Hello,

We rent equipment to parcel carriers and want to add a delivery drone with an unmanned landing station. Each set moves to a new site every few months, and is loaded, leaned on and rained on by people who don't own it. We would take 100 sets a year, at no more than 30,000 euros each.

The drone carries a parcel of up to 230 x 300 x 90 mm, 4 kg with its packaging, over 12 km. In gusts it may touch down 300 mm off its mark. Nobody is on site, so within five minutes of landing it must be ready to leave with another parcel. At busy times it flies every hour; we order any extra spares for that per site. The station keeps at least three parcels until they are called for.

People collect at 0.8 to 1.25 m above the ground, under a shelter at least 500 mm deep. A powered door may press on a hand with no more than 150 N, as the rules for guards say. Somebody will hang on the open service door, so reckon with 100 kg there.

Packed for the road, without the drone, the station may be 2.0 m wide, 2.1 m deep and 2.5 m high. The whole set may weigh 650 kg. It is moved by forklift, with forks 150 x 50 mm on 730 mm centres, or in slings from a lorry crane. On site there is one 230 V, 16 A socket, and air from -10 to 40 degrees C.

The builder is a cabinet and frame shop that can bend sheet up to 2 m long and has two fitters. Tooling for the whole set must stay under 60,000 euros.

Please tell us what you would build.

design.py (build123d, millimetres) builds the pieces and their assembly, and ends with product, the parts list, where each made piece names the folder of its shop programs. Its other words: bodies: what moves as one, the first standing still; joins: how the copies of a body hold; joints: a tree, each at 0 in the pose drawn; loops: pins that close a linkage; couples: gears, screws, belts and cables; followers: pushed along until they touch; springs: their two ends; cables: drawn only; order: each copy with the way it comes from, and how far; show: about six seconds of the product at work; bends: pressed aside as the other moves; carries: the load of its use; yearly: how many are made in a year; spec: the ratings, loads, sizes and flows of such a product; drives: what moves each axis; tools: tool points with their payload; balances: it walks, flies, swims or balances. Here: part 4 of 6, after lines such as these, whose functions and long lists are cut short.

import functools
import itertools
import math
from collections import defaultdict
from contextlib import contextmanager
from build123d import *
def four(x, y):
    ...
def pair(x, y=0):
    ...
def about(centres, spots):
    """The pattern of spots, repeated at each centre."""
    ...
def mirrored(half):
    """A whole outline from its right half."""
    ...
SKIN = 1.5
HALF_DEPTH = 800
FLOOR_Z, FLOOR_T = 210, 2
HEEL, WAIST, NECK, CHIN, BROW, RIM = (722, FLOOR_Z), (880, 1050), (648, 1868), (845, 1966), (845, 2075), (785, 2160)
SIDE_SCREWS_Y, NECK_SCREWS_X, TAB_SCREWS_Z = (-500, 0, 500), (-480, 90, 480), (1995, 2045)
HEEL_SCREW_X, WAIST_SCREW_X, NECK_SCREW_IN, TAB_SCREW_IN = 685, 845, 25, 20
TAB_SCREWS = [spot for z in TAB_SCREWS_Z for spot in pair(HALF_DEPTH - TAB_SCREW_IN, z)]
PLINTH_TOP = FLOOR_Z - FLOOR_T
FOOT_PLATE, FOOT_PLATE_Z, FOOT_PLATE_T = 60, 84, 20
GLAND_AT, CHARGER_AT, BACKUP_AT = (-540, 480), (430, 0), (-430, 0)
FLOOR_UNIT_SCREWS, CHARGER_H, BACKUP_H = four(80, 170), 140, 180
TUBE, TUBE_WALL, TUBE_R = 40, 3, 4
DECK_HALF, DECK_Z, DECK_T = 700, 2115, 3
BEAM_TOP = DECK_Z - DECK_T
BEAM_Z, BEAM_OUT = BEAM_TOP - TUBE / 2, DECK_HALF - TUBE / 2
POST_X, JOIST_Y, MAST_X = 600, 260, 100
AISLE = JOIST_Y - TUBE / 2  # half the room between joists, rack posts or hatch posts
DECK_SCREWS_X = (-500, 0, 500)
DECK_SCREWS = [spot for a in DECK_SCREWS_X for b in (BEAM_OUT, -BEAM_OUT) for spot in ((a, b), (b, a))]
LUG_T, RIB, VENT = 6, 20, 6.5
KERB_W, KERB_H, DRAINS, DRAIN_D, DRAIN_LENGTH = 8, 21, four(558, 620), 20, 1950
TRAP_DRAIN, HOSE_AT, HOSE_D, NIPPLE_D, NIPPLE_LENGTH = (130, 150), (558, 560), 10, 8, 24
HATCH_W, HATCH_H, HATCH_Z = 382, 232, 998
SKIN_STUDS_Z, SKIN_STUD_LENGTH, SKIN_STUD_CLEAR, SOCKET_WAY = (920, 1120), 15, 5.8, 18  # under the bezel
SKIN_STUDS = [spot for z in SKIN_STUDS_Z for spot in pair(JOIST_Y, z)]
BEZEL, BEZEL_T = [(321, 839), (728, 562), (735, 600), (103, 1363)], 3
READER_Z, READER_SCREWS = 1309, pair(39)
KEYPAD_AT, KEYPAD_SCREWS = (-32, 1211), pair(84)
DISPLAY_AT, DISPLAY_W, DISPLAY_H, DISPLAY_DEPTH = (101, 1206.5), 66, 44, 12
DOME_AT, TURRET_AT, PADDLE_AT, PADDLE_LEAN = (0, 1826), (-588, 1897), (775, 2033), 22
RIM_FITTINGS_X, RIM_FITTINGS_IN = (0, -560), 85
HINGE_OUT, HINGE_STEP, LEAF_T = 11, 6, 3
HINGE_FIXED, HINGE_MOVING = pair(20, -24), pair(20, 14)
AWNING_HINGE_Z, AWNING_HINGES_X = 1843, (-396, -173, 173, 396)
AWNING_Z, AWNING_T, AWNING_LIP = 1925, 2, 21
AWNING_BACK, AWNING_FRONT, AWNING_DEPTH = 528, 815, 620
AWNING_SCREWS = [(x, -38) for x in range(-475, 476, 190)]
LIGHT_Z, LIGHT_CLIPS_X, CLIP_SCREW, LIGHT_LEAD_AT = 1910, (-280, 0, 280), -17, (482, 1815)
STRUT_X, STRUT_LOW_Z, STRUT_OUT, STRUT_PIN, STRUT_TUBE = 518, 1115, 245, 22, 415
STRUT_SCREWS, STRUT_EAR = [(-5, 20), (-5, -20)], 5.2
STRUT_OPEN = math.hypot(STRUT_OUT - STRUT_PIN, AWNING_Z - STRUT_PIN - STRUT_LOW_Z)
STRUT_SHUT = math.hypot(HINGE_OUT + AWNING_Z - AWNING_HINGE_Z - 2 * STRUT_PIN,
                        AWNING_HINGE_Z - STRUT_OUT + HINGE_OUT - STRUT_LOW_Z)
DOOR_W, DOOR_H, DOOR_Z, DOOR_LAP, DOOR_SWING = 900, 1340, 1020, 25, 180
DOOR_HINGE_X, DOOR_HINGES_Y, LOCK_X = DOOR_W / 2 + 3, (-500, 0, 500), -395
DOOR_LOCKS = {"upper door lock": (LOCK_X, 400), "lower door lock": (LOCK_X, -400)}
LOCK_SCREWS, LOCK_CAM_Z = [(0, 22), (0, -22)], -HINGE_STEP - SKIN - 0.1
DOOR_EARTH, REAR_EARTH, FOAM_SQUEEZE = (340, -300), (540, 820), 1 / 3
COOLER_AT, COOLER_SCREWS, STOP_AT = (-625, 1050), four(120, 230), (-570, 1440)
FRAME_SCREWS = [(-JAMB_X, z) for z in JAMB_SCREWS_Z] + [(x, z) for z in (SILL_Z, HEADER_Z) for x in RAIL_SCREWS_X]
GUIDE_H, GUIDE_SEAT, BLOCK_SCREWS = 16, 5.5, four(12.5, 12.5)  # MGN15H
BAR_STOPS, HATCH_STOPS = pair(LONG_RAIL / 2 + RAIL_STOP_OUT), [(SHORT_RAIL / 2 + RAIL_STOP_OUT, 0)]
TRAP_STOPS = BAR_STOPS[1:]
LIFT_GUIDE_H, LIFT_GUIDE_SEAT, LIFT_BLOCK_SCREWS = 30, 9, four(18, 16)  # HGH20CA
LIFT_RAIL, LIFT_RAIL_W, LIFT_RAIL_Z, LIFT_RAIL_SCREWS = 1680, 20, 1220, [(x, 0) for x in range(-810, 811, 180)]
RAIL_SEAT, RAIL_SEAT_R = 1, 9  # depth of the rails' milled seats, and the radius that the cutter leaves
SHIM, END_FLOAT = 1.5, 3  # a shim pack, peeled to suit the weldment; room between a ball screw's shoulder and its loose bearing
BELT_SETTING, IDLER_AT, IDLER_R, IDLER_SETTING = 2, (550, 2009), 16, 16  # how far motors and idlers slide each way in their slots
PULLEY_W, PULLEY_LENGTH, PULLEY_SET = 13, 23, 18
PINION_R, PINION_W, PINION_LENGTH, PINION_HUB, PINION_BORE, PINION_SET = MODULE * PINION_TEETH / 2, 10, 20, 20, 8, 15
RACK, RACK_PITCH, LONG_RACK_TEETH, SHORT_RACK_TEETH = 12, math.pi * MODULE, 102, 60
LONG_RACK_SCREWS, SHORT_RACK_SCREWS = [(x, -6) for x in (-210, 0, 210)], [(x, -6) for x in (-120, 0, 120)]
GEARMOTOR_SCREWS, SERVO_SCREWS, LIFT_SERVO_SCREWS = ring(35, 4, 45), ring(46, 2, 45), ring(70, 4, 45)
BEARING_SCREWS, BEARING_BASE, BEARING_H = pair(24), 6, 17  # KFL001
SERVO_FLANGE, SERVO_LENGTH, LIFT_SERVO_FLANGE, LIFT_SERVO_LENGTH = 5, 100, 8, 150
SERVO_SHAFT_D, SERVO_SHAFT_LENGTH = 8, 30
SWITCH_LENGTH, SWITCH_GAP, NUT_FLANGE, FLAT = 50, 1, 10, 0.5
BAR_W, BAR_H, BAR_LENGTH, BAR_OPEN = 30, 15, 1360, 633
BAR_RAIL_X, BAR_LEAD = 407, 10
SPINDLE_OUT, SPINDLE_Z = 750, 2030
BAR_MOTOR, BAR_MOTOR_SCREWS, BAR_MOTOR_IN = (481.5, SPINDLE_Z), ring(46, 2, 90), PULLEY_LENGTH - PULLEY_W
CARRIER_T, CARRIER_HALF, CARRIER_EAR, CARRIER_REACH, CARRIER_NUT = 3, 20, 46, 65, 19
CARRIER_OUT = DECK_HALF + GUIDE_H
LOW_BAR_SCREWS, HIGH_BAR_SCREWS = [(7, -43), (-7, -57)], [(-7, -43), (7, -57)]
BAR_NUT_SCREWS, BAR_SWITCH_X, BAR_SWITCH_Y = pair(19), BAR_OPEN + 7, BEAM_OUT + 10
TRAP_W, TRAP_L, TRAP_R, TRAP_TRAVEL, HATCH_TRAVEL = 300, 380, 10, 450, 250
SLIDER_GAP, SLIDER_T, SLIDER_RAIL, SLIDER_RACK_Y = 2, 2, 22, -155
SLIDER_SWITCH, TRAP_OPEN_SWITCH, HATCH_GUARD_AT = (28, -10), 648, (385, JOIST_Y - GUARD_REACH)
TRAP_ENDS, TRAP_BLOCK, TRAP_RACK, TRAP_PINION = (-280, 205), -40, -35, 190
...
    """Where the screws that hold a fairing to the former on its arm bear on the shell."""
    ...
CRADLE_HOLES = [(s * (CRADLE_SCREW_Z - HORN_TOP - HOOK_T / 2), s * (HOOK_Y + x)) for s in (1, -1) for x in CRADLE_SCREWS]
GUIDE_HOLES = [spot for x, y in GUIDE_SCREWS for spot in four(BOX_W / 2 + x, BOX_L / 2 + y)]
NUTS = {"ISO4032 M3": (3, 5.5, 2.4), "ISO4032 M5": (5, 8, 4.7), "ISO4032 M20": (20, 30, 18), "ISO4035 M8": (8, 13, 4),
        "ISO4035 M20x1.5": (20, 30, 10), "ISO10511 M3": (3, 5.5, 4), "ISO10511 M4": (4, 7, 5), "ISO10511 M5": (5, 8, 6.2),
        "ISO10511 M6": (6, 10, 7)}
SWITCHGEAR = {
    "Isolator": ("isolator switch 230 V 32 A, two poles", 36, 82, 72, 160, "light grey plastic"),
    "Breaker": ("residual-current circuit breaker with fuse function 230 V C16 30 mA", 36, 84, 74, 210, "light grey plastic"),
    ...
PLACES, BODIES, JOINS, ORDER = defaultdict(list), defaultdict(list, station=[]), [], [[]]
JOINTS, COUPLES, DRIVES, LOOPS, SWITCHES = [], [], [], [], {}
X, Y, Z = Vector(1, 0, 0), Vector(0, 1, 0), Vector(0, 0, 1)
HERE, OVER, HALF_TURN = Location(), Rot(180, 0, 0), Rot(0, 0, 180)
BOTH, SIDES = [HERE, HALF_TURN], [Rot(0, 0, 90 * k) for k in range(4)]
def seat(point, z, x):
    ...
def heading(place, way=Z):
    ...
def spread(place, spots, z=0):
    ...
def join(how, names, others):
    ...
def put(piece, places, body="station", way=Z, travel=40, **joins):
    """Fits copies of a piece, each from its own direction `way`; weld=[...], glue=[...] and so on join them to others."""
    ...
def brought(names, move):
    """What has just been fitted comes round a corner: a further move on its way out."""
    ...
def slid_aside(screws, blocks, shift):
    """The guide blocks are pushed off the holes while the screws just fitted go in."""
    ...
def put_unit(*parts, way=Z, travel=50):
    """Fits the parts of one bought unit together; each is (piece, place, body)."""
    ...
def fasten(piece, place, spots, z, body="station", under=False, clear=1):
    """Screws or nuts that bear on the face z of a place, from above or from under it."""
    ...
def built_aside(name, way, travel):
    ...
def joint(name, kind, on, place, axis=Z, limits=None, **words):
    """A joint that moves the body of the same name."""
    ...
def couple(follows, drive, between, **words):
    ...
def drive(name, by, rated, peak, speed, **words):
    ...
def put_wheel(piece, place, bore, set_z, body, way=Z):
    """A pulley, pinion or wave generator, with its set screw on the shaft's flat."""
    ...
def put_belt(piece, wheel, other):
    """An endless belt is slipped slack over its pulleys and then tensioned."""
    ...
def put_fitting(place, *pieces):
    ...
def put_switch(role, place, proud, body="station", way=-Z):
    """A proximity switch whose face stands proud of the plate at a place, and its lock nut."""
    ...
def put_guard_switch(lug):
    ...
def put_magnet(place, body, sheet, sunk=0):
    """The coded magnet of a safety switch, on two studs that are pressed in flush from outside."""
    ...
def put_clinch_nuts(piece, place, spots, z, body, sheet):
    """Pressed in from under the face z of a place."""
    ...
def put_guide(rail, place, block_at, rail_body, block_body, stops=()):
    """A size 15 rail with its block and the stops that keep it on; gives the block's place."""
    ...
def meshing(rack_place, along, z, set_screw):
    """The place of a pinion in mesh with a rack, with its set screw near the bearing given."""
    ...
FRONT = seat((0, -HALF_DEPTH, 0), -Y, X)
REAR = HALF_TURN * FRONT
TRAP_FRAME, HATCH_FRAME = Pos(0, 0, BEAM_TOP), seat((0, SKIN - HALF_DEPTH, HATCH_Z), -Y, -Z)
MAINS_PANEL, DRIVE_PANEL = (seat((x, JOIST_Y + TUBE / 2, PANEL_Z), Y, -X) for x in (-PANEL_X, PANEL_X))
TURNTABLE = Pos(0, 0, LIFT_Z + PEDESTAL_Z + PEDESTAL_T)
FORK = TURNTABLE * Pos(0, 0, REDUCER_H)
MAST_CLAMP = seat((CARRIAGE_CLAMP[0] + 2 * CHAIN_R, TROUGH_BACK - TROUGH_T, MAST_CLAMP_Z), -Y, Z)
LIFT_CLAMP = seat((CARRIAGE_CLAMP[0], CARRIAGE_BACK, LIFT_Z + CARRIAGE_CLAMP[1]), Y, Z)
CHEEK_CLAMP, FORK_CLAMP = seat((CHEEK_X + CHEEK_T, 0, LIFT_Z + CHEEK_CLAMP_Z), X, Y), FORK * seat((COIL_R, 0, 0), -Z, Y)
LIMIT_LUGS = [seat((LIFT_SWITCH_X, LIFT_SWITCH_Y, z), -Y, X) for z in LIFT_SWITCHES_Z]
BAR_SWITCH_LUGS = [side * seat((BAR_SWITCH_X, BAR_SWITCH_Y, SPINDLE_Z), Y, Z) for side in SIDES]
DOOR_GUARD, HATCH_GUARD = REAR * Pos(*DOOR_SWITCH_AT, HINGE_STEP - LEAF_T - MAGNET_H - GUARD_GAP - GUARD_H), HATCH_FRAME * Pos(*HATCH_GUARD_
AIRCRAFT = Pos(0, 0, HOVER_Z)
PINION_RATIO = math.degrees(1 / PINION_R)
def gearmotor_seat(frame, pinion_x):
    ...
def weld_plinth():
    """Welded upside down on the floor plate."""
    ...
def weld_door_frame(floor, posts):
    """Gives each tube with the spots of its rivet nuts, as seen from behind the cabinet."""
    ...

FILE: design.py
def weld_frame():
    floor, corners = weld_plinth()
    base = Pos(0, 0, FLOOR_Z)
    posts = put("Corner post", spread(base, four(POST_X, BEAM_OUT)), weld=floor)
    racks = put("Rack post", [p for turn in BOTH for p in spread(turn * base, pair(REACH, JOIST_Y))], weld=floor)
    with built_aside("mast", Z, 40):
        masts = put("Mast post", base * Pos(MAST_X, JOIST_Y))
        rungs = [put(piece, Pos(0, LIFT_SCREW_Y, z), weld=masts)[0] for piece, z in (("Mast foot", LIFT_FOOT_Z), ("Mast head", LIFT_HEAD_Z))]
        put("Limit lug", LIMIT_LUGS, way=-X, weld=masts)
        masts += put("Mast post", base * Pos(-MAST_X, JOIST_Y), way=-X, weld=rungs)
    join("weld", masts, floor)
    hatch_posts = put("Hatch post", spread(base, pair(JOIST_Y, TABLE_START - TUBE / 2)), weld=floor)
    put("Switch lug", HATCH_GUARD, way=-Z, weld=hatch_posts[:1])
    door_frame = weld_door_frame(floor, posts[:2])
    arm_z = TABLE_Z - TABLE_T - TUBE / 2
    sill = put("Sill rail", Pos(0, -BEAM_OUT, arm_z - TUBE), way=Y, weld=posts[2:])
    for place, post in zip(spread(HERE, pair(JOIST_Y, TABLE_START), arm_z), hatch_posts):
        put("Table arm", place, weld=[post, *sill])
    for x, ends in ((POST_X, posts[::3]), (-POST_X, posts[1:3])):
        put("Neck rail", Pos(x, 0, NECK[1] - SKIN - TUBE / 2), way=X, weld=ends)
    joists = put("Joist", Pos(0, JOIST_Y, BEAM_Z), weld=racks[:2] + masts) + put("Joist", Pos(0, -JOIST_Y, BEAM_Z), weld=racks[2:])
    put("Gearmotor lug", gearmotor_seat(TRAP_FRAME, TRAP_PINION), way=-Z, weld=joists[1:])
    put("Gearmotor lug", gearmotor_seat(HATCH_FRAME, HATCH_PINION), way=-Z, weld=hatch_posts[1:])
    beams = [put("Deck beam", side * Pos(0, BEAM_OUT, BEAM_Z), weld=under)
             for side, under in zip(SIDES, (posts[:2], joists, posts[2:], joists))]
    for k, side in enumerate(SIDES):
        join("weld", beams[k], beams[k - 1])
        put("Spindle lug", [side * seat((x, SPINDLE_OUT, SPINDLE_Z), X, Y) for x in (DECK_HALF - LUG_T, -DECK_HALF)], way=X, weld=beams[k])
        put("Bar switch lug", BAR_SWITCH_LUGS[k], way=-X, weld=beams[k])
    for k in (0, 1):
        put("Servo lug", bar_motor_seat(k), way=-Y, weld=beams[k + 1])
        put("Idler lug", idler_seat(k), way=-Y, weld=beams[k - 1])
    for side, beam in zip(SIDES, beams):  # rivet nuts are upset with a pulling tool
        put("Rivet nut", spread(side, [(x, BEAM_OUT) for x in DECK_SCREWS_X], BEAM_TOP), travel=14, crimp=beam)
    for k, x in enumerate((JOIST_Y, -JOIST_Y), 1):
        put("Rivet nut", [Pos(x, y, TABLE_Z - TABLE_T) for y in TABLE_SCREWS_Y], travel=14, crimp=[f"Table arm-{k}"])
    for tube, spots in door_frame:
        put("Rivet nut", spread(REAR, spots, -SKIN), travel=14, crimp=[tube])
    for k, corner in enumerate(corners, 1):
        with built_aside(f"foot {k}", -Z, 60):
            put("Levelling foot", corner)
            put("Nut M20", corner * Pos(0, 0, FOOT_PLATE_Z) * OVER, way=-Z, travel=60)


def put_clamp(place, body, screw=10):
    put("Cable clamp", place, body)
    fasten(f"Button screw M4x{screw}", place, LOOP_CLAMP_SCREWS, 4, body)


def fit_lift():
    riders = []
    for x in (MAST_X, -MAST_X):
        rail = seat((x, AISLE + RAIL_SEAT, LIFT_RAIL_Z), -Y, Z)
        riders += [rail * Pos(LIFT_Z + z - LIFT_RAIL_Z, 0, 0) for z in LIFT_BLOCKS_Z]
        unit = put_unit(("Lift rail", rail, "station"), *[("Lift block", place, "lift") for place in riders[-2:]])
        slid_aside(fasten("Cap screw M5x16", rail, LIFT_RAIL_SCREWS, LIFT_GUIDE_SEAT), unit[1:], [0, 0, 80])
    foot, head = Pos(0, LIFT_SCREW_Y, LIFT_FOOT_Z), Pos(0, LIFT_SCREW_Y, LIFT_HEAD_Z) * OVER
    housing = Pos(0, LIFT_SCREW_Y, LIFT_Z + HOUSING_Z)
    with built_aside("lift screw", -Y, 120):
        screw, nut = put_unit(("Lift screw", foot, "lift screw"), ("Lift nut", housing * OVER, "lift"))
        put("Nut housing", housing, "lift", travel=LIFT_HEAD_Z - LIFT_Z)
        fasten("Cap screw M6x20", housing * OVER, LIFT_NUT_SCREWS, NUT_FLANGE, "lift")
        _, lower = put_unit(("Thrust housing", foot, "station"), ("Thrust ring", foot, "lift screw"), way=-Z, travel=70)
        _, upper = put_unit(("Bearing flange", head, "station"), ("Bearing ring", head, "lift screw"), way=-Z)
        join("press", [lower, upper], [screw])
    fasten("Cap screw M5x20", foot, SUPPORT_SCREWS, 12)
    fasten("Cap screw M6x12", head, BEARING_SCREWS, BEARING_BASE)
    motor = foot * Pos(0, LIFT_BELT_SPAN, 0) * OVER
    servo = put_unit(("Lift servo", motor, "station"), ("Lift rotor", motor, "lift motor"), way=-Z)
    fasten("Cap screw M5x25", motor, LIFT_SERVO_SCREWS, -LIFT_SERVO_FLANGE, under=True)
    fasten("Lock nut M5", motor, LIFT_SERVO_SCREWS, LIFT_FOOT_T)
    large, small = (p * Pos(0, 0, LIFT_FOOT_T + 1) for p in (foot * OVER, motor))
    wheels = [put_wheel("Lift pulley", small, 14, PULLEY_SET, "lift motor"), put_wheel("Large pulley", large, 12, PULLEY_SET, "lift screw")]
    band = put_belt("Lift belt", large, small)
    put("Lift buffer", spread(HERE, BUFFERS, LIFT_FOOT_Z) + [p * OVER for p in spread(head * OVER, HEAD_BUFFERS)], travel=12)
    for role, lug in zip(("lift home", "lift limit"), LIMIT_LUGS):
        put_switch(role, lug, LIFT_SWITCH_Y - CARRIAGE_BACK - SWITCH_GAP)
    with built_aside("trough", X, 40):
        put_clinch_nuts("Small clinch nut", MAST_CLAMP, LOOP_CLAMP_SCREWS, -TROUGH_T, "station", put("Chain trough", HERE))
        put_clamp(MAST_CLAMP, "station", 8)
    brought(["@trough"], Y * 200)
    brought(fasten("Button screw M4x8", Location(across(MAST_X + TUBE / 2)), [(JOIST_Y, z) for z in TROUGH_SCREWS_Z], TROUGH_T), Y * -150)
    plate = seat((0, CARRIAGE_BACK, LIFT_Z), -Y, X)
    with built_aside("carriage", -Y, 90):
        back = put("Carriage plate", plate, "lift")
        cheeks = put("Carriage cheek", [Pos(x, 0, LIFT_Z) for x in (CHEEK_X, -CHEEK_X - CHEEK_T)], "lift", -Y, weld=back)
        put("Turntable seat", TURNTABLE * Pos(0, 0, -PEDESTAL_T), "lift", weld=cheeks)
        for place in (LIFT_CLAMP, CHEEK_CLAMP):
            put_clamp(place, "lift")
    fasten("Cap screw M5x16", plate, CARRIAGE_SCREWS, CARRIAGE_T, "lift")
    put("Housing shim", plate * Pos(0, HOUSING_Z), "lift", Y, CARRIAGE_H)
    fasten("Cap screw M6x25", plate * Pos(0, HOUSING_Z), HOUSING_SCREWS, CARRIAGE_T, "lift")
    joint("lift", "slide", "station", housing, Z, (-LIFT_DOWN, LIFT_UP), after={"trapdoor": TRAP_TRAVEL})
    joint("lift screw", "hinge", "station", foot)
    joint("lift motor", "hinge", "station", motor, -Z)
    couple("lift screw", "lift", [screw, nut], ratio=-360 / LIFT_LEAD, unit=True)
    couple("lift motor", "lift screw", wheels, belt=band)
    drive("lift", servo, 500, 1500, 300, brake=True)  # 1.27 N m, belt 1.5:1, lead 20


def put_ribbon_clip(place, body):
    put("Ribbon clip", place, body)
    fasten("Cap screw M3x6", place, RIBBON_CLIP_SCREWS, 2, body)


def fit_turntable():
    motor = TURNTABLE * Pos(0, 0, -PEDESTAL_T)
    servo = put_unit(("Servo", motor, "lift"), ("Servo rotor", motor, "turntable motor"), way=-Z)
    fasten("Cap screw M4x12", motor, SERVO_SCREWS, -SERVO_FLANGE, "lift", under=True)
    # The reducer comes with its wave generator apart: this is locked on the shaft, and the greased unit is lowered over it as it turns slowly.
    wave = put_wheel("Wave generator", TURNTABLE, SERVO_SHAFT_D, WAVE_SET, "turntable motor")
    _, output = put_unit(("Reducer housing", TURNTABLE, "lift"), ("Flexspline", TURNTABLE, "turntable"))
    fasten("Cap screw M4x20", TURNTABLE, REDUCER_SCREWS, 12, "lift")
    put_switch("turntable", TURNTABLE * Pos(*TURN_SWITCH), REDUCER_H - FLAG_T - SWITCH_GAP, "lift")
    with built_aside("fork base", Z, 80):
        put("Fork base", FORK, "turntable")
        put("Turntable flag", FORK, "turntable", -Z)
        fasten("Button screw M4x10", FORK, FLAG_SCREWS, FORK_T, "turntable")
        put_clamp(FORK_CLAMP, "turntable")
        put_ribbon_clip(FORK * Pos(*BASE_CLIP, FORK_T), "turntable")
    fasten("Cap screw M5x12", FORK, OUTPUT_SCREWS, FORK_T, "turntable")
    joint("turntable", "hinge", "lift", TURNTABLE, Z, (-135, 135))
    joint("turntable motor", "hinge", "lift", motor)
    couple("turntable motor", "turntable", [wave, output], ratio=-REDUCER_RATIO, unit=True)
    drive("turntable", servo, 11, 33, 60)  # 0.32 N m, 50:1


def put_rope_ends(anchors, body):
    """Each end of a rope is tensioned and locked by two nuts."""
    for x, y in anchors:
        place = FORK * seat((x, y, ROPE_Z), Y * -y, Z)
        put("Rope terminal", place, body, travel=16)
        fasten("Nut M3", place, CENTRE, -PILLAR_D / 2, body, under=True)
        fasten("Nut M3", place, CENTRE, PILLAR_D / 2, body, clear=5)


def fit_fork():
    """A rack drives the middle stage; two ropes over its sheaves send the palm twice as far."""
    rack_place = FORK * seat((FORK_RACK_X, 0, MIDDLE_Z), -Z, Y)
    wheel, motor = meshing(rack_place, FORK_PINION_Y, RACK - 1, 90) * OVER, FORK * Pos(*FORK_PINION)
    stepper = put_unit(("Fork motor", motor, "turntable"),
                       ("Fork motor shaft", seat(motor.position, Z, heading(wheel, X)), "fork pinion"), way=-Z)
    fasten("Button screw M4x12", motor, GEARMOTOR_SCREWS, FORK_T, "turntable")
    pinion = put_wheel("Pinion", wheel, PINION_BORE, PINION_SET, "fork pinion")
    put_switch("fork", FORK * Pos(*FORK_SWITCH, FORK_T), GUIDE_H - SWITCH_GAP, "turntable")
    put("Rail stop", FORK * Pos(*FORK_IN_STOP, FORK_T), "turntable")
    with built_aside("middle stage", Z, 40):
        middle = FORK * Pos(0, 0, MIDDLE_Z)
        put("Fork middle", middle, "fork")
        lower = [put_guide("Short rail", middle * seat((x, 0, 0), -Z, Y), -FORK_BLOCK_Y, "fork", "turntable")
                 for x in (LOWER_RAIL_X, -LOWER_RAIL_X)]
        upper = [put_guide("Short rail", middle * seat((x, 0, FORK_T), Z, Y), FORK_BLOCK_Y, "fork", "palm")
                 for x in (UPPER_RAIL_X, -UPPER_RAIL_X)]
        put("Rail stop", middle * Pos(*FORK_OUT_STOP) * OVER, "fork")
        bar, = put("Short rack", rack_place, "fork")
        fasten("Button screw M4x16", rack_place, SHORT_RACK_SCREWS, RACK, "fork")
        for name, place in zip(("front sheave", "rear sheave"), spread(middle, SHEAVES, FORK_T)):
            put_unit(("Sheave hub", place, "fork"), ("Sheave", place, name))
            fasten("Button screw M5x16", place, CENTRE, 10, "fork")
            joint(name, "hinge", "fork", place)
    for place in lower:
        fasten("Cap screw M3x10", place, BLOCK_SCREWS, GUIDE_H + FORK_T, "turntable")
    put("Base anchor", spread(FORK, BASE_ANCHORS, FORK_T), "turntable")
    fasten("Button screw M4x16", FORK, BASE_ANCHORS, 0, "turntable", under=True)
    put_rope_ends(BASE_ANCHORS, "turntable")
    top = FORK * Pos(0, 0, PALM_Z)
    with built_aside("palm", Z, 40):
        palm = put("Fork palm", top, "palm")
        actuator = put_unit(("Key actuator", top * Rot(0, 0, 90), "palm"), ("Key actuator horn", top, "battery key"), way=-Z)
        fasten("Cap screw M3x6", top * Rot(0, 0, 90), ACTUATOR_SCREWS, -ACTUATOR_EAR, "palm", under=True)
        put("Battery key", top * Pos(0, 0, HORN_TOP), "battery key")
        fasten("Cap screw M3x8", top, HORN_SCREWS, HORN_TOP + KEY_SEAT, "battery key")
        put("Palm anchor", [p * OVER for p in spread(top, PALM_ANCHORS)], "palm")
        fasten("Button screw M4x12", top, PALM_ANCHORS, PALM_T, "palm")
        put_rope_ends(PALM_ANCHORS, "palm")
        put("Fork pad", [p * OVER for p in spread(top, four(58, 80), PALM_T)], "palm", -Z, glue=palm)
        put("Fork cone", spread(top, CONES, PALM_T), "palm")
        fasten("Button screw M4x14", top, CONES, 0, "palm", under=True)
        put_ribbon_clip(top * Pos(*PALM_CLIP) * OVER, "palm")
    for place in upper:
        fasten("Cap screw M3x8", place, BLOCK_SCREWS, GUIDE_H + PALM_T, "palm")
    joint("fork", "slide", "turntable", middle, -Y, (0, REACH / 2))
    joint("palm", "slide", "fork", top, -Y, (0, REACH / 2))
    joint("fork pinion", "hinge", "turntable", motor)
    joint("battery key", "hinge", "palm", top, Z, (0, 90))
    couple("fork pinion", "fork", [pinion, bar], ratio=PINION_RATIO)
    COUPLES.append({"follows": "palm", "drive": "fork", "ratio": 1, "cable": True})
    drive("fork", stepper, 300, 400, 100)  # 0.52 N m, 10:1, pinion of 30; the palm has half the force and twice the speed
    drive("battery key", actuator, 1.5, 2.5, 90)


def fit_slider(name, frame, travel, size, block_x, rack_x, pinion_x, stops, gearmotor, rated, peak, speed):
    """The trapdoor or the hatch: a panel on two guides, with a rack under it."""
    riders = [put_guide(f"{size} rail", frame * seat((block_x + travel / 2, s * AISLE, -SLIDER_RAIL), Y * -s, X), -travel / 2, "station", name,
                        stops) for s in (1, -1)]
    rack_place = frame * Pos(rack_x, SLIDER_RACK_Y, -SLIDER_GAP - SLIDER_T) * OVER
    wheel, motor = meshing(rack_place, pinion_x - rack_x, 1, 180), gearmotor_seat(frame, pinion_x)
    unit = put_unit((gearmotor, motor, "station"),
                    (f"{gearmotor} shaft", seat(motor.position, heading(motor), heading(wheel, X)), f"{name} pinion"), way=-Z)
    fasten("Button screw M4x12", motor, GEARMOTOR_SCREWS, LUG_T)
    pinion = put_wheel("Pinion", wheel, PINION_BORE, PINION_SET, f"{name} pinion", -Z)
    put_switch(name, motor * Pos(*SLIDER_SWITCH, LUG_T), TUBE - SLIDER_GAP - SLIDER_T - SWITCH_GAP)
    if name == "hatch":
        put_guard_switch(HATCH_GUARD)
    else:
        put_switch("trapdoor open", frame * seat((TRAP_OPEN_SWITCH, -AISLE, -SLIDER_RAIL), Y, X), GUIDE_H + SHIM - SWITCH_GAP, way=Z)
    with built_aside(name, heading(frame), 60):
        studs = LONG_RACK_SCREWS if size == "Long" else SHORT_RACK_SCREWS
        panel = put(name.capitalize(), frame, name)
        put("Clinch stud", spread(rack_place, studs), name, -Z, press=panel)
        bar, = put(f"{size} rack", rack_place, name)
        fasten("Lock nut M4", rack_place, studs, RACK, name)
        if name == "hatch":
            put_magnet(frame * Pos(*HATCH_GUARD_AT, -SLIDER_GAP - SLIDER_T) * OVER, name, panel)
        else:
            put("Trapdoor seal", frame * Pos(0, 0, -SLIDER_GAP), name, glue=panel)
    for place, s in zip(riders, (1, -1)):
        put("Block shim", place * Pos(0, 0, GUIDE_H), name, Y * -s, 50)
        brought(fasten("Cap screw M3x8", place, BLOCK_SCREWS, GUIDE_H + SHIM + SLIDER_T, name, clear=28), heading(frame, Z * -150))
    joint(name, "slide", "station", frame, X, (0, travel))
    joint(f"{name} pinion", "hinge", "station", motor)
    couple(f"{name} pinion", name, [pinion, bar], ratio=-PINION_RATIO)
    drive(name, unit, rated, peak, speed, brake=True)  # a pinion of 30; the bridge's limit of 1 A keeps the closing edge under 150 N


def bar_motor_seat(k):
    return SIDES[k] * seat((LUG_T + BAR_MOTOR_IN - DECK_HALF, *BAR_MOTOR), -X, -Y)


def idler_seat(k):
    return SIDES[k] * seat((DECK_HALF, *IDLER_AT), X, Y)


def fit_bar_servo(k, axis):
    motor = bar_motor_seat(k)
    servo = put_unit(("Servo", motor * Rot(0, 0, 45), "station"), ("Servo rotor", motor * Rot(0, 0, -45), f"centring motor {axis}"), way=-Z, travel=90)
    brought(servo, Z * 300)
    fasten("Cap screw M4x18", motor, BAR_MOTOR_SCREWS, -SERVO_FLANGE, under=True)
    fasten("Lock nut M4", motor, BAR_MOTOR_SCREWS, LUG_T)
    put_unit(("Idler stud", idler_seat(k), "station"), ("Idler roller", idler_seat(k), f"idler {axis}"))
    fasten("Lock nut M6", idler_seat(k), CENTRE, -LUG_T, under=True, clear=50)
    joint(f"idler {axis}", "hinge", "station", idler_seat(k))
    drive(f"centring {axis}", servo, 160, 480, 100)  # 0.32 N m, belt 2:1, lead 10, shared by two bars


def put_carrier(place, body, with_nuts):
    if not with_nuts:
        return put("Bar carrier", place, body, Y)
    with built_aside(f"carrier {len(PLACES['Bar carrier']) + 1}", heading(place, Y), 40):
        carrier = put("Bar carrier", place, body)
        put_clinch_nuts("Small clinch nut", place, HIGH_BAR_SCREWS, CARRIER_EAR, body, carrier)

def fit_centring(k, axis):
    """Two bars close on the aircraft's feet. A belt keeps the two left-and-right-hand spindles in step."""
    bodies, low = (f"centring {axis}", f"opposite bar {axis}"), axis == "x"
    spindles, motor_body = (f"spindle {axis}", f"far spindle {axis}"), f"centring motor {axis}"
    ear = BEAM_Z + CARRIER_EAR
    bars = spread(SIDES[k], pair(BAR_OPEN), ear - BAR_H / 2 if low else ear + CARRIER_T + BAR_H / 2)
    carriers, ends, units = [], [], []
    for side, s, spindle in ((SIDES[k], 1, spindles[0]), (SIDES[k + 2], -1, spindles[1])):
        nuts = []
        for end, body in zip((s, -s), bodies):
            rider = put_guide("Long rail", side * seat((end * BAR_RAIL_X, DECK_HALF, BEAM_Z), Y, X), end * (BAR_OPEN - BAR_RAIL_X), "station", body,
                              BAR_STOPS)
            carriers.append((side * Pos(end * BAR_OPEN, CARRIER_OUT, BEAM_Z), body))
            put_carrier(*carriers[-1], with_nuts=not low)
            fasten("Cap screw M3x6", rider, BLOCK_SCREWS, GUIDE_H + CARRIER_T, body)
            nuts.append((side * seat((end * BAR_OPEN + CARRIER_NUT, SPINDLE_OUT, SPINDLE_Z), X, Z), body))
        shaft = SIDES[k] * seat((0, s * SPINDLE_OUT, SPINDLE_Z), X, Z)
        flanges = [shaft * turn * Pos(0, 0, LUG_T - DECK_HALF) for turn in (HERE, OVER)]
        with built_aside(spindle, heading(side, Y), 60):
            units.append(put_unit(("Bar spindle", shaft, spindle), *[("Bar nut", *nut) for nut in nuts]))
            for place in flanges:
                _, inner = put_unit(("Bearing flange", place, "station"), ("Bearing ring", place, spindle), way=-Z)
                join("press", [inner], units[-1][:1])
        for place in flanges:
            fasten("Cap screw M6x12", place, BEARING_SCREWS, BEARING_BASE)
        for (place, body), end in zip(nuts, (s, -s)):
            inner_face = place * Pos(0, 0, -CARRIER_T) * OVER if end > 0 else place * Pos(0, 0, NUT_FLANGE)
            fasten("Button screw M5x20", inner_face, BAR_NUT_SCREWS, 0, body)
            outer_face = inner_face * Pos(0, 0, -CARRIER_T - NUT_FLANGE) * OVER
            brought(put("Lock nut M5", spread(outer_face, BAR_NUT_SCREWS), body, travel=8), heading(side, Y * 80))
        ends.append([shaft * turn * Pos(0, 0, DECK_HALF + 1) for turn in (HERE, OVER)])
        joint(spindle, "hinge", "station", shaft)
    for place, body in zip(bars, bodies):
        put("Low bar" if low else "High bar", place, body, X if low else Z)
    for place, body in carriers:
        if low:
            fasten("Button screw M4x8", place, LOW_BAR_SCREWS, CARRIER_EAR + CARRIER_T, body)
        else:
            fasten("Button screw M4x20", place, HIGH_BAR_SCREWS, CARRIER_EAR + CARRIER_T + BAR_H, body)
    motor = bar_motor_seat(k)
    small = motor * Rot(0, 0, -45) * Pos(0, 0, LUG_T + BAR_MOTOR_IN + 1)  # its hub is turned inward, out of the carriers' way
    first = [put_wheel("Small pulley", small * Pos(0, 0, PULLEY_W) * OVER, 8, PULLEY_SET, motor_body, -Z),
             put_wheel("Large pulley", ends[0][1], 12, PULLEY_SET, spindles[0])]
    second = [put_wheel("Large pulley" if low else "Cross pulley", ends[n][0], 12, PULLEY_SET, spindles[n]) for n in (1, 0)]
    for place, body, way in zip(bars, bodies, (-X, X)):
        joint(body, "slide", "station", place, way, (0, BAR_TRAVEL[axis]))
    joint(motor_body, "hinge", "station", motor, -Z)
    screw, near, far = units[0]
    couple(spindles[0], bodies[0], [screw, near], ratio=360 / BAR_LEAD, unit=True)
    couple(bodies[1], spindles[0], [far, screw], ratio=BAR_LEAD / 360, unit=True)
    couple(motor_body, spindles[0], first, belt=put_belt("Bar belt", ends[0][1], small))
    couple(spindles[1], spindles[0], second, belt=put_belt("Cross belt" if low else "Inner belt", ends[0][0], ends[1][0]))


def fit_bar_switches():
    """They go in from inside, once the belts are on."""
    for k, lug in enumerate(BAR_SWITCH_LUGS):
        face = lug * Pos(0, 0, CARRIER_OUT - SWITCH_GAP - BAR_SWITCH_Y)
        SWITCHES[f"bar {k}"], = put("Home switch", face, way=-Z, travel=SWITCH_LENGTH)
        brought([SWITCHES[f"bar {k}"]], heading(SIDES[k], (Y - Z) * 200))
        put("Thin nut M8", lug * Pos(0, 0, -LUG_T) * OVER)


def build_pack(place, body, lock_body, draw=0):
    """draw: how far the ramp has drawn the lock up against its springs."""
    case = put("Pack case", place, body)
    for cell in spread(place, CELLS, PACK_WALL):
        put("Cell pad", cell * Pos(0, 0, CELL_H), body, glue=put("Cell block", cell, body, travel=60, glue=case))
    put("Pack monitor", place * Pos(28, CONTACT_AT[1], PACK_WALL), body, travel=60, glue=case)
    put("Pack contact", place * Pos(*CONTACT_AT), body, travel=60, glue=case)
    put("Charge contact", place * Pos(*CHARGE_AT), body, travel=60)
    put("Pack lid", place * Pos(0, 0, PACK_LID_Z), body)
    fasten("Tapping screw 2.9x9.5", place, PACK_SCREWS, PACK_LID_Z + PLATE_T, body)
    spring = put("Lock spring" if draw else "Open lock spring", place * Pos(0, 0, LOCK_COLLAR + draw), body, -Z)
    lock = put("Pack lock", place * Pos(0, 0, draw), lock_body, -Z, 90)
    put("Lock clip", place * Pos(0, 0, LOCK_CLIP_Z + draw), lock_body, -X, 20, snap=lock)
    return case, spring + lock


def put_cross_pin(place, body):
    put("Cross pin", place * seat((-LOCK_PIN / 2, 0, LOCK_PIN_Z), X, Y), body, travel=25, press=[f"Pack lock-{len(PLACES['Pack lock'])}"])


def build_box(place, body):
    box = put("Cargo box", place, body)
    plug = put("Lid plug", place, body)
    put("Box lid", place, body, glue=plug, rests=box)
    return box


def fit_store():
    table = Pos(0, 0, TABLE_Z)
    with built_aside("hatch table", Z, 300):
        put("Hatch table", table)
        for turn, way in ((HERE, Z), (Rot(0, 180, 0), -Z)):
            put("Table guide", table * Pos(0, 0, FENCE_H / 2) * turn, way=way)
        fasten("Tapping screw 4.8x16", table, mirrored(FENCE_SCREWS), -TABLE_T, under=True)
        put("Box switch", table * seat((BOX_SWITCH_X, FENCE_STOP + SWITCH_GAP, FENCE_H / 2), -Y, X), way=-Z, travel=SWITCH_LENGTH)
        put("Thin nut M8", table * seat((BOX_SWITCH_X, TABLE_END, FENCE_H / 2), Y, X), travel=SWITCH_LENGTH)
    with built_aside("hatch hood", Z, 300):
        put("Hatch hood", table)
        for s in (1, -1):
            bar = seat((s * HOOD_HALF, CURTAIN_Y, HATCH_Z), X * -s, Z)
            put("Light curtain", bar)
            fasten("Cap screw M3x6", bar, CURTAIN_SCREWS, -HOOD_T, under=True)
    fasten("Button screw M5x14", table, TABLE_SCREWS, HOOD_T)
    for k, z in enumerate(BAY_LEVELS):
        for x in (-REACH, REACH):  # parcels on the left, packs on the right
            bay = Pos(x, 0, z)
            ledges = put("Bay ledge", [bay * turn for turn in BOTH], way=-Y)
            for turn in BOTH:
                fasten(SHEET_SCREW, bay * turn * seat((0, AISLE, 0), -Y, X), [(0, h) for h in LEDGE_SCREWS_Z], LEDGE_T)
            if x > 0:
                socket = bay * seat((*LEDGE_CONTACT, -LEDGE_T), -Z, -Y)
                for turn in BOTH:
                    put("Pack nest", bay * turn)
                    fasten(PLASTIC_SCREW, bay * turn, NEST_SCREWS, -LEDGE_T, under=True)
                put("Charge plug", socket, travel=20)
                fasten("Tapping screw 2.9x13", socket, SOCKET_SCREWS, 4)
            if x > 0 and k == 1:
                with built_aside("spare pack", Z, 40):
                    case, friction = build_pack(bay * Rot(0, 0, 90), "station", "spare pack lock")
                    put_cross_pin(bay * Rot(0, 0, 90), "spare pack lock")
                join("rests", case, ledges)
                joint("spare pack lock", "hinge", "station", bay, holds_by=friction)
            if x < 0 and k == 1:
                with built_aside("waiting parcel", Z, 20):
                    join("rests", build_box(bay * Pos(0, 0, BOX_H) * Rot(0, 0, 90), "station"), ledges)


DIN_ROWS = [(MAINS_PANEL, ["Isolator", "Breaker", "Surge protector", "Terminal block", "Safety relay", "Contactor"]),
            (MAINS_PANEL, ["Logic supply", "Drive supply", "Terminal block"]),
            (DRIVE_PANEL, ["Servo drive"] * 4 + ["Stepper drive", "Brake chopper"]),
            (DRIVE_PANEL, ["Terminal block", "Station computer", "Router"])]


def put_board(piece, place, spots, thickness, body):
    """On spacers that are bolted through a plate of that thickness."""
    put("Board spacer", spread(place, spots), body, travel=8)
    fasten("Lock nut M3", place, spots, -thickness, body, under=True)
    put(piece, place * Pos(0, 0, SPACER_H), body)
    fasten("Cap screw M3x6", place, spots, SPACER_H + BOARD_T, body)


def fit_electrics():
    for panel, outward in ((MAINS_PANEL, 1), (DRIVE_PANEL, -1)):
        if panel is DRIVE_PANEL:
            with built_aside("drive panel", Y, 40):
                put("Gear panel", panel)
                put_board("Interface board", panel * Pos(0, STATION_BOARD_Y, PANEL_T), STATION_BOARD_SCREWS, PANEL_T, "station")
        else:
            put("Gear panel", panel)
        for screw, side in ((SHEET_SCREW, outward), ("Button screw M5x10", -outward)):
            fasten(screw, panel, [(x, y) for x, y in PANEL_SCREWS if x * side > 0], PANEL_T)
    fasten("Cap screw M5x16", MAINS_PANEL, [EARTH_STUD], 0, under=True, clear=60)
    for k in (0, 1):  # the earth leads' ring lugs, between the two nuts, are left off
        fasten("Nut M5", MAINS_PANEL, [EARTH_STUD], PANEL_T + k * NUTS["ISO4032 M5"][2])
    for (panel, names), y in zip(DIN_ROWS, DIN_LEVELS * 2):
        row, x = panel * Pos(0, y, PANEL_T), -160
        rail = put("Din rail", row)
        fasten(SHEET_SCREW, row, DIN_SCREWS, 1)
        for name in names:
            width = SWITCHGEAR[name][1]
            put(name, row * Pos(x + width / 2, 0, 0), snap=rail)
            x += width + 12
    put_guard_switch(DOOR_GUARD)
    for piece, spot in (("Charger", CHARGER_AT), ("Backup battery", BACKUP_AT)):
        put(piece, Pos(*spot, FLOOR_Z))
        fasten(SHEET_SCREW, Pos(*spot, FLOOR_Z), FLOOR_UNIT_SCREWS, 2)
    put("Gland", spread(HERE, [GLAND_AT, HOSE_AT], FLOOR_Z))
    fasten("Thin nut M20x1.5", HERE, [GLAND_AT, HOSE_AT], PLINTH_TOP, under=True)


def fit_deck():
    with built_aside("deck", Z, 40):
        deck = put("Deck", TRAP_FRAME)
        put("Deck coaming", Pos(0, 0, DECK_Z), glue=deck)
        put("Deck kerb", [side * Pos(0, 0, DECK_Z) for side in SIDES], glue=deck)
    fasten("Button screw M5x14", TRAP_FRAME, DECK_SCREWS, DECK_T)
    put("Drain pipe", spread(HERE, DRAINS, DECK_Z), travel=DRAIN_LENGTH + 10, glue=deck)
    put("Drain nipple", TRAP_FRAME * Pos(*TRAP_DRAIN, -SLIDER_GAP), "trapdoor", glue=["Trapdoor-1"])


def rim_seat(face, x):
    return face * seat((x, RIM[1], -RIM_FITTINGS_IN), Y, X)


def put_side(piece, turn, low, high):
    spots, (low, high) = seam_spots(low, high), [Vector(x, 0, z) for x, z in (low, high)]
    with built_aside(f"{piece.lower()} {len(PLACES[piece]) + 1}", heading(turn, (X + Z).normalized()), 80):
        skin = put(piece, turn)
        for face, s in ((FRONT, 1), (REAR, -1)):
            put_clinch_nuts("Clinch nut", turn * face, [(s * x, z) for x, z in spots], -2 * SKIN, "station", skin)
        if piece == "Upper side":
            put("Clinch nut", spread(turn, [(WAIST_SCREW_X, y) for y in SIDE_SCREWS_Y], WAIST[1] + SKIN), travel=3, press=skin)
        put("Insulation mat", turn * seat((low + high) / 2, (high - low).cross(Y), Y) * Pos(0, 0, SKIN), glue=skin)


def fit_sides():
    for turn, eave in zip(BOTH, ("Right eave", "Left eave")):
        put_side("Lower side", turn, HEEL, WAIST)
        fasten(SHEET_SCREW, turn, [(HEEL_SCREW_X, y) for y in SIDE_SCREWS_Y], HEEL[1] + SKIN)
        put_side("Upper side", turn, WAIST, NECK)
        brought(fasten(SEAM_SCREW, turn, [(WAIST_SCREW_X, y) for y in SIDE_SCREWS_Y], WAIST[1] - SKIN, under=True), heading(turn, X * -120))
        with built_aside(eave.lower(), heading(turn, X), 220):
            put("Rim brush", turn * SIDES[3], way=-Z, travel=10, glue=put(eave, turn))
            if eave == "Left eave":
                put_fitting(turn * Location(BEACON_SEAT), "Beacon base", "Beacon lens")
        brought(fasten(SHEET_SCREW, turn, [(POST_X, y) for y in SIDE_SCREWS_Y], NECK[1] + SKIN, clear=4), heading(turn, X * -60))


NECK_SEAT, NECK_SCREWS = seat((0, NECK[1], -NECK_SCREW_IN), -Y, X), [(x, 0) for x in NECK_SCREWS_X]


def put_fascia(piece, face, side):
    skin = put(piece, face)
    put_clinch_nuts("Clinch nut", face * NECK_SEAT, NECK_SCREWS, -SKIN, "station", skin)
    put("Rim brush", side, way=-Z, travel=10, glue=skin)


def screw_skin(face):
    """The neck's screws go in from inside, the rear ones through the open door. The bead of sealant in each seam and
    under each fitting is not drawn."""
    fasten(SEAM_SCREW, face, SEAM, 0)
    brought(fasten(SEAM_SCREW, face * NECK_SEAT, NECK_SCREWS, SKIN, clear=90), heading(face, Vector(-30, 0, -200)))


def fit_front():
    inside = FRONT * Pos(0, 0, -SKIN)
    with built_aside("front fascia", -Y, 130):
        put_fascia("Front fascia", FRONT, SIDES[2])
        for place in PADDLES:
            put_fitting(FRONT * place, "Paddle swivel", "Paddle")
        put_fitting(rim_seat(FRONT, RIM_FITTINGS_X[0]), "Deck camera", "Deck camera visor")
        put_fitting(rim_seat(FRONT, RIM_FITTINGS_X[1]), "Reference antenna")
    with built_aside("front", -Y, 80):
        skin = put("Front skin", FRONT)
        put("Skin stud", [p * OVER for p in spread(inside, SKIN_STUDS)], way=-Z, press=skin)
        put("Hatch seal", FRONT * Pos(0, HATCH_Z, -SKIN) * OVER, glue=skin)
        put("Display module", FRONT * Pos(*DISPLAY_AT, -SKIN), way=-Z, glue=skin)
        bezel = put("Hatch bezel", FRONT, glue=skin)
        for piece in ("Console frame", "Display window", "Corner window"):
            put(piece, FRONT * Pos(0, KEYPAD_AT[1], BEZEL_T), glue=bezel)
        reader, keypad = FRONT * Pos(0, READER_Z, BEZEL_T), FRONT * Pos(*KEYPAD_AT, BEZEL_T)
        put_unit(("Code reader", reader, "station"), ("Reader glass", reader, "station"))
        put("Keypad", keypad)
        for place, spots in ((reader, READER_SCREWS), (keypad, KEYPAD_SCREWS)):
            fasten("Cap screw M3x8", place, spots, -BEZEL_T - SKIN, under=True)
        put_fitting(FRONT * Pos(*DOME_AT), "Presence dome")
        put("Grommet", FRONT * Pos(*LIGHT_LEAD_AT), snap=skin)
    nuts = fasten("Lock nut M5", inside, SKIN_STUDS, -TUBE_WALL, under=True, clear=TUBE)
    brought(nuts[2:], Z * (SKIN_STUDS_Z[0] - SKIN_STUDS_Z[1]))  # all come in along the table, beside the hood
    screw_skin(FRONT)
    brought(put_fitting(FRONT * Pos(*TURRET_AT), "Turret camera", "Turret glass"), (300, 300, 0))


def fit_rear():
    with built_aside("rear fascia", Y, 130):
        put_fascia("Rear fascia", REAR, SIDES[0])
        put_fitting(rim_seat(REAR, RIM_FITTINGS_X[1]), "Weather sensor")
    with built_aside("rear", Y, 80):
        skin = put("Rear skin", REAR)
        put("Door seal", REAR * Pos(0, DOOR_Z), glue=skin)
        put("Air conditioner", REAR * Pos(*COOLER_AT))
        fasten("Button screw M5x10", REAR * Pos(*COOLER_AT), COOLER_SCREWS, -SKIN, under=True)
        put("Gland", REAR * Pos(*COOLER_AT) * OVER)
        put_fitting(REAR * Pos(*STOP_AT), "Stop box", "Stop button")
        fasten("Button screw M5x12", REAR, [REAR_EARTH], 0)
        fasten("Lock nut M5", REAR, [REAR_EARTH], -SKIN, under=True)
    screw_skin(REAR)
    fasten("Button screw M5x12", REAR, FRAME_SCREWS, 0)
    fit_door()
    for turn in BOTH:
        fasten(SHEET_SCREW, turn * Location(across(CHIN[0])), TAB_SCREWS, 0)


def put_hinges(places, body, on_jamb=False):
    for place in places:
        put_unit(("Fixed leaf", place, "station"), ("Moving leaf", place, body), travel=20)
        fasten("Button screw M5x8", place, HINGE_MOVING, HINGE_STEP + LEAF_T, body)
        fasten("Button screw M5x16" if on_jamb else "Button screw M5x12", place, HINGE_FIXED, LEAF_T)
        if not on_jamb:
            fasten("Lock nut M5", place, HINGE_FIXED, -SKIN, under=True)


def fit_awning():
    frame = Pos(0, -HALF_DEPTH, AWNING_Z)
    with built_aside("awning", -Y, 100):
        panel = put("Awning panel", frame, "awning")
        for k, place in enumerate(spread(frame, pair(STRUT_X + STRUT_SCREWS[0][0], -STRUT_OUT), AWNING_T), 1):
            with built_aside(f"awning rib {k}", Z, 40):
                rib = put("Awning rib", place * Pos(0, 0, RIB / 2), "awning", weld=panel)
                put("Rivet nut", [place * Pos(0, y) * OVER for _, y in STRUT_SCREWS], "awning", travel=14, crimp=rib)
        put("Edge guard", frame * Pos(0, -AWNING_DEPTH), "awning", -Y, glue=panel)
        with built_aside("awning rail", Z, 40):
            rail, back = put("Awning rail", frame, "awning"), HINGE_STEP - LEAF_T
            put("Clinch nut", spread(frame, AWNING_SCREWS, AWNING_T + LEAF_T), "awning", travel=3, press=rail)
            put_clinch_nuts("Clinch nut", FRONT, about([(x, AWNING_HINGE_Z) for x in AWNING_HINGES_X], HINGE_MOVING), back, "awning", rail)
            put_clinch_nuts("Small clinch nut", FRONT, [(x, LIGHT_Z + CLIP_SCREW) for x in LIGHT_CLIPS_X], back, "awning", rail)
        fasten("Button screw M5x8", frame, AWNING_SCREWS, 0, "awning", under=True)
        light = FRONT * Pos(0, LIGHT_Z, HINGE_STEP)
        bar = put("Light bar", light, "awning", -Y, 20)
        put("Light clip", spread(light, [(x, 0) for x in LIGHT_CLIPS_X]), "awning", travel=12, clamp=bar)
        fasten("Button screw M4x8", light, [(x, CLIP_SCREW) for x in LIGHT_CLIPS_X], 3, "awning")
    put_hinges([FRONT * Pos(x, AWNING_HINGE_Z) for x in AWNING_HINGES_X], "awning")
    joint("awning", "hinge", "station", FRONT * Pos(0, AWNING_HINGE_Z, HINGE_OUT), X, (0, 90), holds_by=["Strut tube-1", "Strut rod-1"])
    for s, name in ((1, "right strut"), (-1, "left strut")):
        low = seat((s * STRUT_X, -HALF_DEPTH, STRUT_LOW_Z), -Y, X * s)
        high = frame * seat((s * STRUT_X, -STRUT_OUT, 0), -Z, X * s)
        for place, body in ((low, "station"), (high, "awning")):
            put("Strut bracket", place, body)
            fasten("Button screw M5x14", place, STRUT_SCREWS, 3, body)
        fasten("Lock nut M5", low, STRUT_SCREWS, -SKIN, under=True)
        a, b = ((place * Pos(0, 0, STRUT_PIN)).position for place in (low, high))
        put_unit(("Strut rod", seat(a, b - a, X), f"{name} rod"), ("Strut tube", seat(b, a - b, X), name), way=X * -s, travel=30)
        for place, body in ((low, "station"), (high, "awning")):
            pin = place * seat((STRUT_EAR, 0, STRUT_PIN), -X, Y)
            put("Shoulder screw", pin, body, travel=24)
            fasten("Lock nut M6", pin, CENTRE, -3, body, under=True)
        joint(f"{name} rod", "hinge", "station", Pos(a), X)
        joint(name, "slide", f"{name} rod", seat(b, a - b, X), Z, (0, STRUT_OPEN - STRUT_SHUT))
        LOOPS.append({"between": [name, "awning"], "at": list(b), "axis": [1, 0, 0]})


def fit_door():
    frame, body = REAR * Pos(0, DOOR_Z, HINGE_STEP), "service door"
    locks = {name: frame * Pos(*spot) for name, spot in DOOR_LOCKS.items()}
    joint(body, "hinge", "station", REAR * Pos(DOOR_HINGE_X, DOOR_Z, HINGE_OUT), Y, (0, DOOR_SWING), after=dict.fromkeys(locks, 90))
    with built_aside(body, -X, 20):  # the cams are slid in behind the skin
        door = put("Service door", frame, body)
        put("Door rib", spread(frame, pair(280), -LEAF_T - RIB / 2), body, -Z, weld=door)
        put_clinch_nuts("Clinch nut", frame, DOOR_NUTS, -LEAF_T, body, door)
        fasten("Button screw M5x12", frame, [DOOR_EARTH], 0, body)
        fasten("Lock nut M5", frame, [DOOR_EARTH], -LEAF_T, body, under=True)
        put_magnet(frame * Pos(*DOOR_MAGNET_AT, -LEAF_T) * OVER, body, door, LEAF_T - SLIDER_T)
        for name, lock in locks.items():
            unit = put_unit(("Lock housing", lock, body), ("Lock knob", lock, name))
            fasten("Button screw M5x12", lock, LOCK_SCREWS, 6, body)
            put("Lock cam", lock * Pos(0, 0, LOCK_CAM_Z), name, -Z)
            fasten("Button screw M5x10", lock, CENTRE, LOCK_CAM_Z - 3, name, under=True)
            joint(name, "hinge", body, lock, Z, (0, 90), holds_by=unit)
    brought(["@" + body], Y * 80)
    put_hinges([REAR * Pos(DOOR_HINGE_X, DOOR_Z + y) * Rot(0, 0, 90) for y in DOOR_HINGES_Y], body, on_jamb=True)


FORMERS = {0: "Side former", 60: "Right former", 120: "Left former"}


def build_airframe():
    body, top = "flight", AIRCRAFT * Pos(0, 0, PLATE_TOP)
    put("Lower plate", AIRCRAFT * Pos(0, 0, -PLATE_TOP), body)
    put("Box guide", [p * side for p, side in zip(spread(AIRCRAFT, four(BOX_W / 2, BOX_L / 2), -PLATE_TOP), SIDES)], body, -Z)
    for turn, name in zip(BOTH, ("rear hook", "front hook")):
        place = AIRCRAFT * turn * seat((-HORN_TOP - HOOK_T / 2, HOOK_Y, HOOK_Z), X, Y)
        put("Servo cradle", place, body, -Y)
        actuator = put_unit(("Actuator", place, body), ("Actuator horn", place, name), way=-Y)
        fasten(PLASTIC_SCREW, place, ACTUATOR_SCREWS, 0, body)
        joint(name, "hinge", body, place, Z, (0, HOOK_SWING), after={"cargo": -BOX_RISE})
        drive(name, actuator, 1.5, 2.5, 90)
    fasten(PLASTIC_SCREW, AIRCRAFT, CRADLE_HOLES + GUIDE_HOLES, -PLATE_Z, body)
    for bearing, radius in ARMS.items():
        arm = AIRCRAFT * Rot(0, 0, bearing)
        lower = put("Arm clamp", arm * Pos(radius, 0) * OVER, body, -Z)
        tube = put("Corner arm" if bearing % 180 else "Side arm", arm, body, clamp=lower)
        put("Arm clamp", arm * Pos(radius, 0), body, clamp=tube)
        put(FORMERS[bearing % 180], AIRCRAFT * BOTH[bearing // 180], body, X.rotate(Axis.Z, bearing % 180), 240, glue=tube)
    with built_aside("upper plate", Z, 40):
        plate = put("Upper plate", AIRCRAFT * Pos(0, 0, PLATE_Z), body)
        put("Canopy post", spread(top, CANOPY_POSTS), body)
        fasten("Button screw M4x12", AIRCRAFT, CANOPY_POSTS, PLATE_Z, body, under=True)
        put_board("Power board", top * Pos(0, POWER_BOARD_Y), POWER_BOARD_SCREWS, PLATE_T, body)
        for piece, spot, spots in (("Pack socket", CONTACT_AT, SOCKET_SCREWS), ("Mission computer", (0, COMPUTER_Y), COMPUTER_SCREWS)):
            put(piece, top * Pos(*spot), body)
            fasten("Cap screw M3x10", top * Pos(*spot), spots, 4, body)
            fasten("Lock nut M3", top * Pos(*spot), spots, -PLATE_T, body, under=True)
        put("Lock bridge", top, body)
        for piece, screw, spots in (("Lock ramp", "Cap screw M3x12", CAM_SCREWS), ("Lock sensor", "Cap screw M3x8", LOCK_SENSOR_SCREWS)):
            put(piece, top * Pos(0, 0, BRIDGE_T), body)
            fasten(screw, top, spots, -PLATE_T, body, under=True)
        fasten("Lock nut M3", top, CAM_SCREWS, BRIDGE_T + CAM_BASE, body)
    for bearing, radius in ARMS.items():
        clamp, corner = AIRCRAFT * Rot(0, 0, bearing) * Pos(radius, 0), bool(bearing % 180)
        fasten("Cap screw M4x55" if corner else "Cap screw M4x50", clamp, CLAMP_SCREWS, PLATE_TOP + (0 if corner else BRIDGE_T), body)
        if corner:
            with built_aside(f"leg at {bearing}", -Z, 40):
                put("Leg flange", clamp * Pos(0, 0, -PLATE_TOP), body)
                put("Leg", clamp * Pos(0, 0, -PLATE_TOP - LEG_FLANGE_T) * OVER, body)
                fasten("Countersunk screw M6x20", clamp, CENTRE, -PLATE_TOP, body)
        fasten("Lock nut M4", clamp, CLAMP_SCREWS, -PLATE_TOP - (LEG_FLANGE_T if corner else 0), body, under=True)
    put("Autopilot", top * Pos(0, AUTOPILOT_Y), body, glue=plate)
    put("Satellite receiver", spread(top, RECEIVERS), body, glue=plate)

def close_hull():
    body, belly = "flight", AIRCRAFT * Pos(0, 0, BELLY_Z)
    pack, box = AIRCRAFT * Pos(0, 0, PLATE_Z - PACK_H), AIRCRAFT * Pos(0, 0, BOX_TOP)
    with built_aside("flight pack", -Z, 200):
        build_pack(pack, "pack", "pack lock", LOCK_DRAW)
    put_cross_pin(pack * Pos(0, 0, LOCK_DRAW) * HALF_TURN, "pack lock")
    with built_aside("cargo", -Z, 200):
        build_box(box, "cargo")
    for place, name in zip(PLACES["Servo cradle"], ("rear hook", "front hook")):
        put("Cargo hook", place * Pos(0, 0, HORN_TOP), name, travel=10)
        brought(fasten("Cap screw M3x12", place, HORN_SCREWS, HORN_TOP + HOOK_T, name, clear=10), heading(place, X * 150))
    hooks_open = {"rear hook": HOOK_SWING, "front hook": HOOK_SWING}
    joint("cargo", "slide", body, box, -Z, (-BOX_RISE, CARGO_DROP), after={**hooks_open, "trapdoor": TRAP_TRAVEL}, comes_out=True,
          holds_by=["Cargo hook-1", "Cargo box-2"])
    joint("pack", "slide", body, pack, -Z, (0, 250), after={**hooks_open, "cargo": 400, "pack lock.turn": 90}, comes_out=True,
          holds_by=LOCK_CATCH)
    joint("pack lock", "turn-slide", "pack", pack, range={"turn": [0, 90], "slide": [-LOCK_DRAW, CAM_CREST - CAM_SEAT]}, holds_by=LOCK_CATCH)
    with built_aside("tub", -Z, 200):
        tub = put("Tub", AIRCRAFT, body)
        visor = put("Visor", AIRCRAFT, body, -Y, glue=tub)
        put("Nose camera", [AIRCRAFT * seat((x, EYE_Y, EYE_Z), -Y, X) for x in (EYE_X, -EYE_X)], body, glue=visor)
        sensor = belly * Pos(0, BELLY_SENSOR_Y) * OVER
        put("Belly sensor", sensor, body)
        fasten("Button screw M4x8", sensor, BELLY_SENSOR_SCREWS, -SHELL_T, body, under=True)
        put("Flank gasket", [AIRCRAFT * turn for turn in BOTH], body, glue=tub)
        put("Flank gasket", [AIRCRAFT * turn * OVER for turn in BOTH], body, -Z, glue=tub)
        put("Nose gasket", [AIRCRAFT * turn for turn in BOTH], body, glue=tub)
    put("Skid", [belly * Pos(x, y) * (HERE if x > 0 else HALF_TURN) for x, y in LEGS], body, -Z)
    fasten("Button screw M6x20", belly, LEGS, -SKID_TOP, body, under=True)
    put("Canopy", AIRCRAFT, body, travel=80)
    put("Sealing washer", spread(AIRCRAFT, CANOPY_POSTS, CROWN_Z), body)
    fasten("Button screw M4x12", AIRCRAFT, CANOPY_POSTS, CROWN_Z + 2, body)
    for bearing, upper in itertools.product(ARMS, FAIRING_SCREWS):
        for screw in fairing_seats(bearing, upper):
            fasten(PLASTIC_SCREW, AIRCRAFT * Location(screw), CENTRE, 0, body)


def fit_rotors():
    body = "flight"
    for k, bearing in enumerate(ARMS):
        arm, name = AIRCRAFT * Rot(0, 0, bearing), f"rotor {k + 1}"
        pod = arm * Pos(MOTOR_R, 0)
        housing = put("Motor pod", pod, body, X, 50, clamp=[f"Corner arm-{k - k // 3}" if k % 3 else f"Side arm-{k // 3 + 1}"])
        put("Compression limiter", [p * OVER for p in spread(pod, MOTOR_SCREWS, POD_TOP - POD_DECK)], body, press=housing)
        pinch = pod * seat((POD_PINCH[0], 0, POD_PINCH[1]), Y, X)
        fasten("Cap screw M4x16", pinch, CENTRE, POD_EAR, body)
        fasten("Lock nut M4", pinch, CENTRE, -POD_EAR, body, under=True)
        fasten(PLASTIC_SCREW, pod, [(POD_PIN_X, 0)], POD_TOP, body)
        motor, cap_place = pod * Pos(0, 0, POD_TOP), pod * Pos(0, 0, POD_LOW)
        spinner = motor * Rot(0, 0, BLADE_BEARINGS[k] - bearing)
        unit = put_unit(("Rotor stator", motor, body), ("Rotor bell", spinner, name))
        fasten("Cap screw M4x10", motor, MOTOR_SCREWS, -POD_DECK - LIMITER_FLANGE, body, under=True)
        controller = put("Speed controller", cap_place, body, -Z)
        cap = put("Pod cap", cap_place, body, -Z, glue=controller)
        fasten(PLASTIC_SCREW, cap_place, POD_CAP_SCREWS, -PLATE_T, body, under=True)
        put("Position lamp", cap_place * Pos(0, 0, -PLATE_T) * OVER, body, glue=cap)
        put("Right propeller" if k % 2 else "Left propeller", spinner * Pos(0, 0, MOTOR_H), name)
        fasten("Cap screw M3x12", spinner, PROPELLER_SCREWS, MOTOR_H + HUB_H, name)
        joint(name, "hinge", body, motor, -Z if k % 2 else Z)
        drive(name, unit, 0.8, 2.2, 30000)


SHEET_SCREW, PLASTIC_SCREW, SEAM_SCREW = "Tapping screw 4.8x9.5", "Tapping screw 2.9x9.5", "Button screw M5x8"
LOCK_CATCH, LOCK_SEAT_Z = ["Cross pin-2", "Lock ramp-1"], HOVER_Z + PLATE_Z - PACK_H + LOCK_COLLAR
PAD_Z = FORK.position.Z + PALM_Z + PALM_T + PAD_H
CARGO_DROP = HOVER_Z - DESCENT + BOX_TOP - BOX_H - PAD_Z  # from the landed aircraft down to the fork as drawn
KEY_LEVEL = BAY_LEVELS[1] - PAD_Z  # the lift's travel at which the key is in the spare pack's lock

weld_frame()
fit_lift()
fit_turntable()
fit_fork()
fit_slider("trapdoor", TRAP_FRAME, TRAP_TRAVEL, "Long", TRAP_BLOCK, TRAP_RACK, TRAP_PINION, TRAP_STOPS,
           "Gearmotor", rated=80, peak=85, speed=150)
fit_slider("hatch", HATCH_FRAME, HATCH_TRAVEL, "Short", HATCH_BLOCK, HATCH_RACK, HATCH_PINION, HATCH_STOPS,
           "Hatch gearmotor", rated=130, peak=140, speed=100)  # geared lower, as it lifts its weight against its seal
fit_bar_servo(0, "x")
fit_bar_servo(1, "y")
fit_electrics()
fit_store()
fit_deck()
fit_centring(0, "x")
fit_centring(1, "y")
fit_bar_switches()
fit_sides()
fit_front()
fit_awning()
fit_rear()
joint("flight", "slide", "station", AIRCRAFT, Z, (-DESCENT, 300), comes_out=True, holds_by="load")
with built_aside("aircraft", Z, 300):
    build_airframe()
    close_hull()
    fit_rotors()


# ---------------------------------------------------------------- cables

CABLES = []
MAINS, POWER, SIGNAL, EARTH = "grey rubber", "orange rubber", "black rubber", "green rubber"
LANES = itertools.cycle(itertools.product((-9, 0, 9), range(298, 331, 8)))


def cable(d, finish, *runs, bend=None):
    """A cable along straight runs, each a body and its corner points, with every corner rounded."""
    points = [(body, Vector(p)) for body, *spots in runs for p in spots]
    points = [b for a, b in zip([None, *points], points) if a is None or (b[1] - a[1]).length > 0.1]
    legs = [b[1] - a[1] for a, b in zip(points, points[1:])]
    through = [(*points[0], legs[0])]
    for k, (body, corner) in enumerate(points[1:-1]):
        room = [legs[n].length * (0.9 if n in (0, len(legs) - 1) else 0.5) for n in (k, k + 1)]
        back = min(bend or 4 * d, *room)
        through += [(body, corner - legs[k].normalized() * back, legs[k]), (body, corner + legs[k + 1].normalized() * back, legs[k + 1])]
    through = [b for a, b in zip([None, *through], through) if a is None or (b[1] - a[1]).length > 0.1] + [(*points[-1], legs[-1])]
    CABLES.append({"d": d, "finish": finish, "through": [[body, list(p), list(way.normalized())] for body, p, way in through]})


def on(name, *spots):
    """Points given in a copy's own coordinates."""
    piece, _, count = name.rpartition("-")
    return [(PLACES[piece][int(count) - 1] * Pos(spot)).position for spot in spots]


def terminal(name, side, lane):
    """From the upper (1) or lower (-1) terminals of a unit on a top-hat rail into the wireway beside its row."""
    height = SWITCHGEAR[name.rpartition("-")[0]][2]
    (x, _, face), (_, _, way) = on(name, (lane[0] * 0.8, side * height / 2, 0), (0, side * 130, 0))
    return [(x, lane[1], face), (x, lane[1], way + lane[0])]
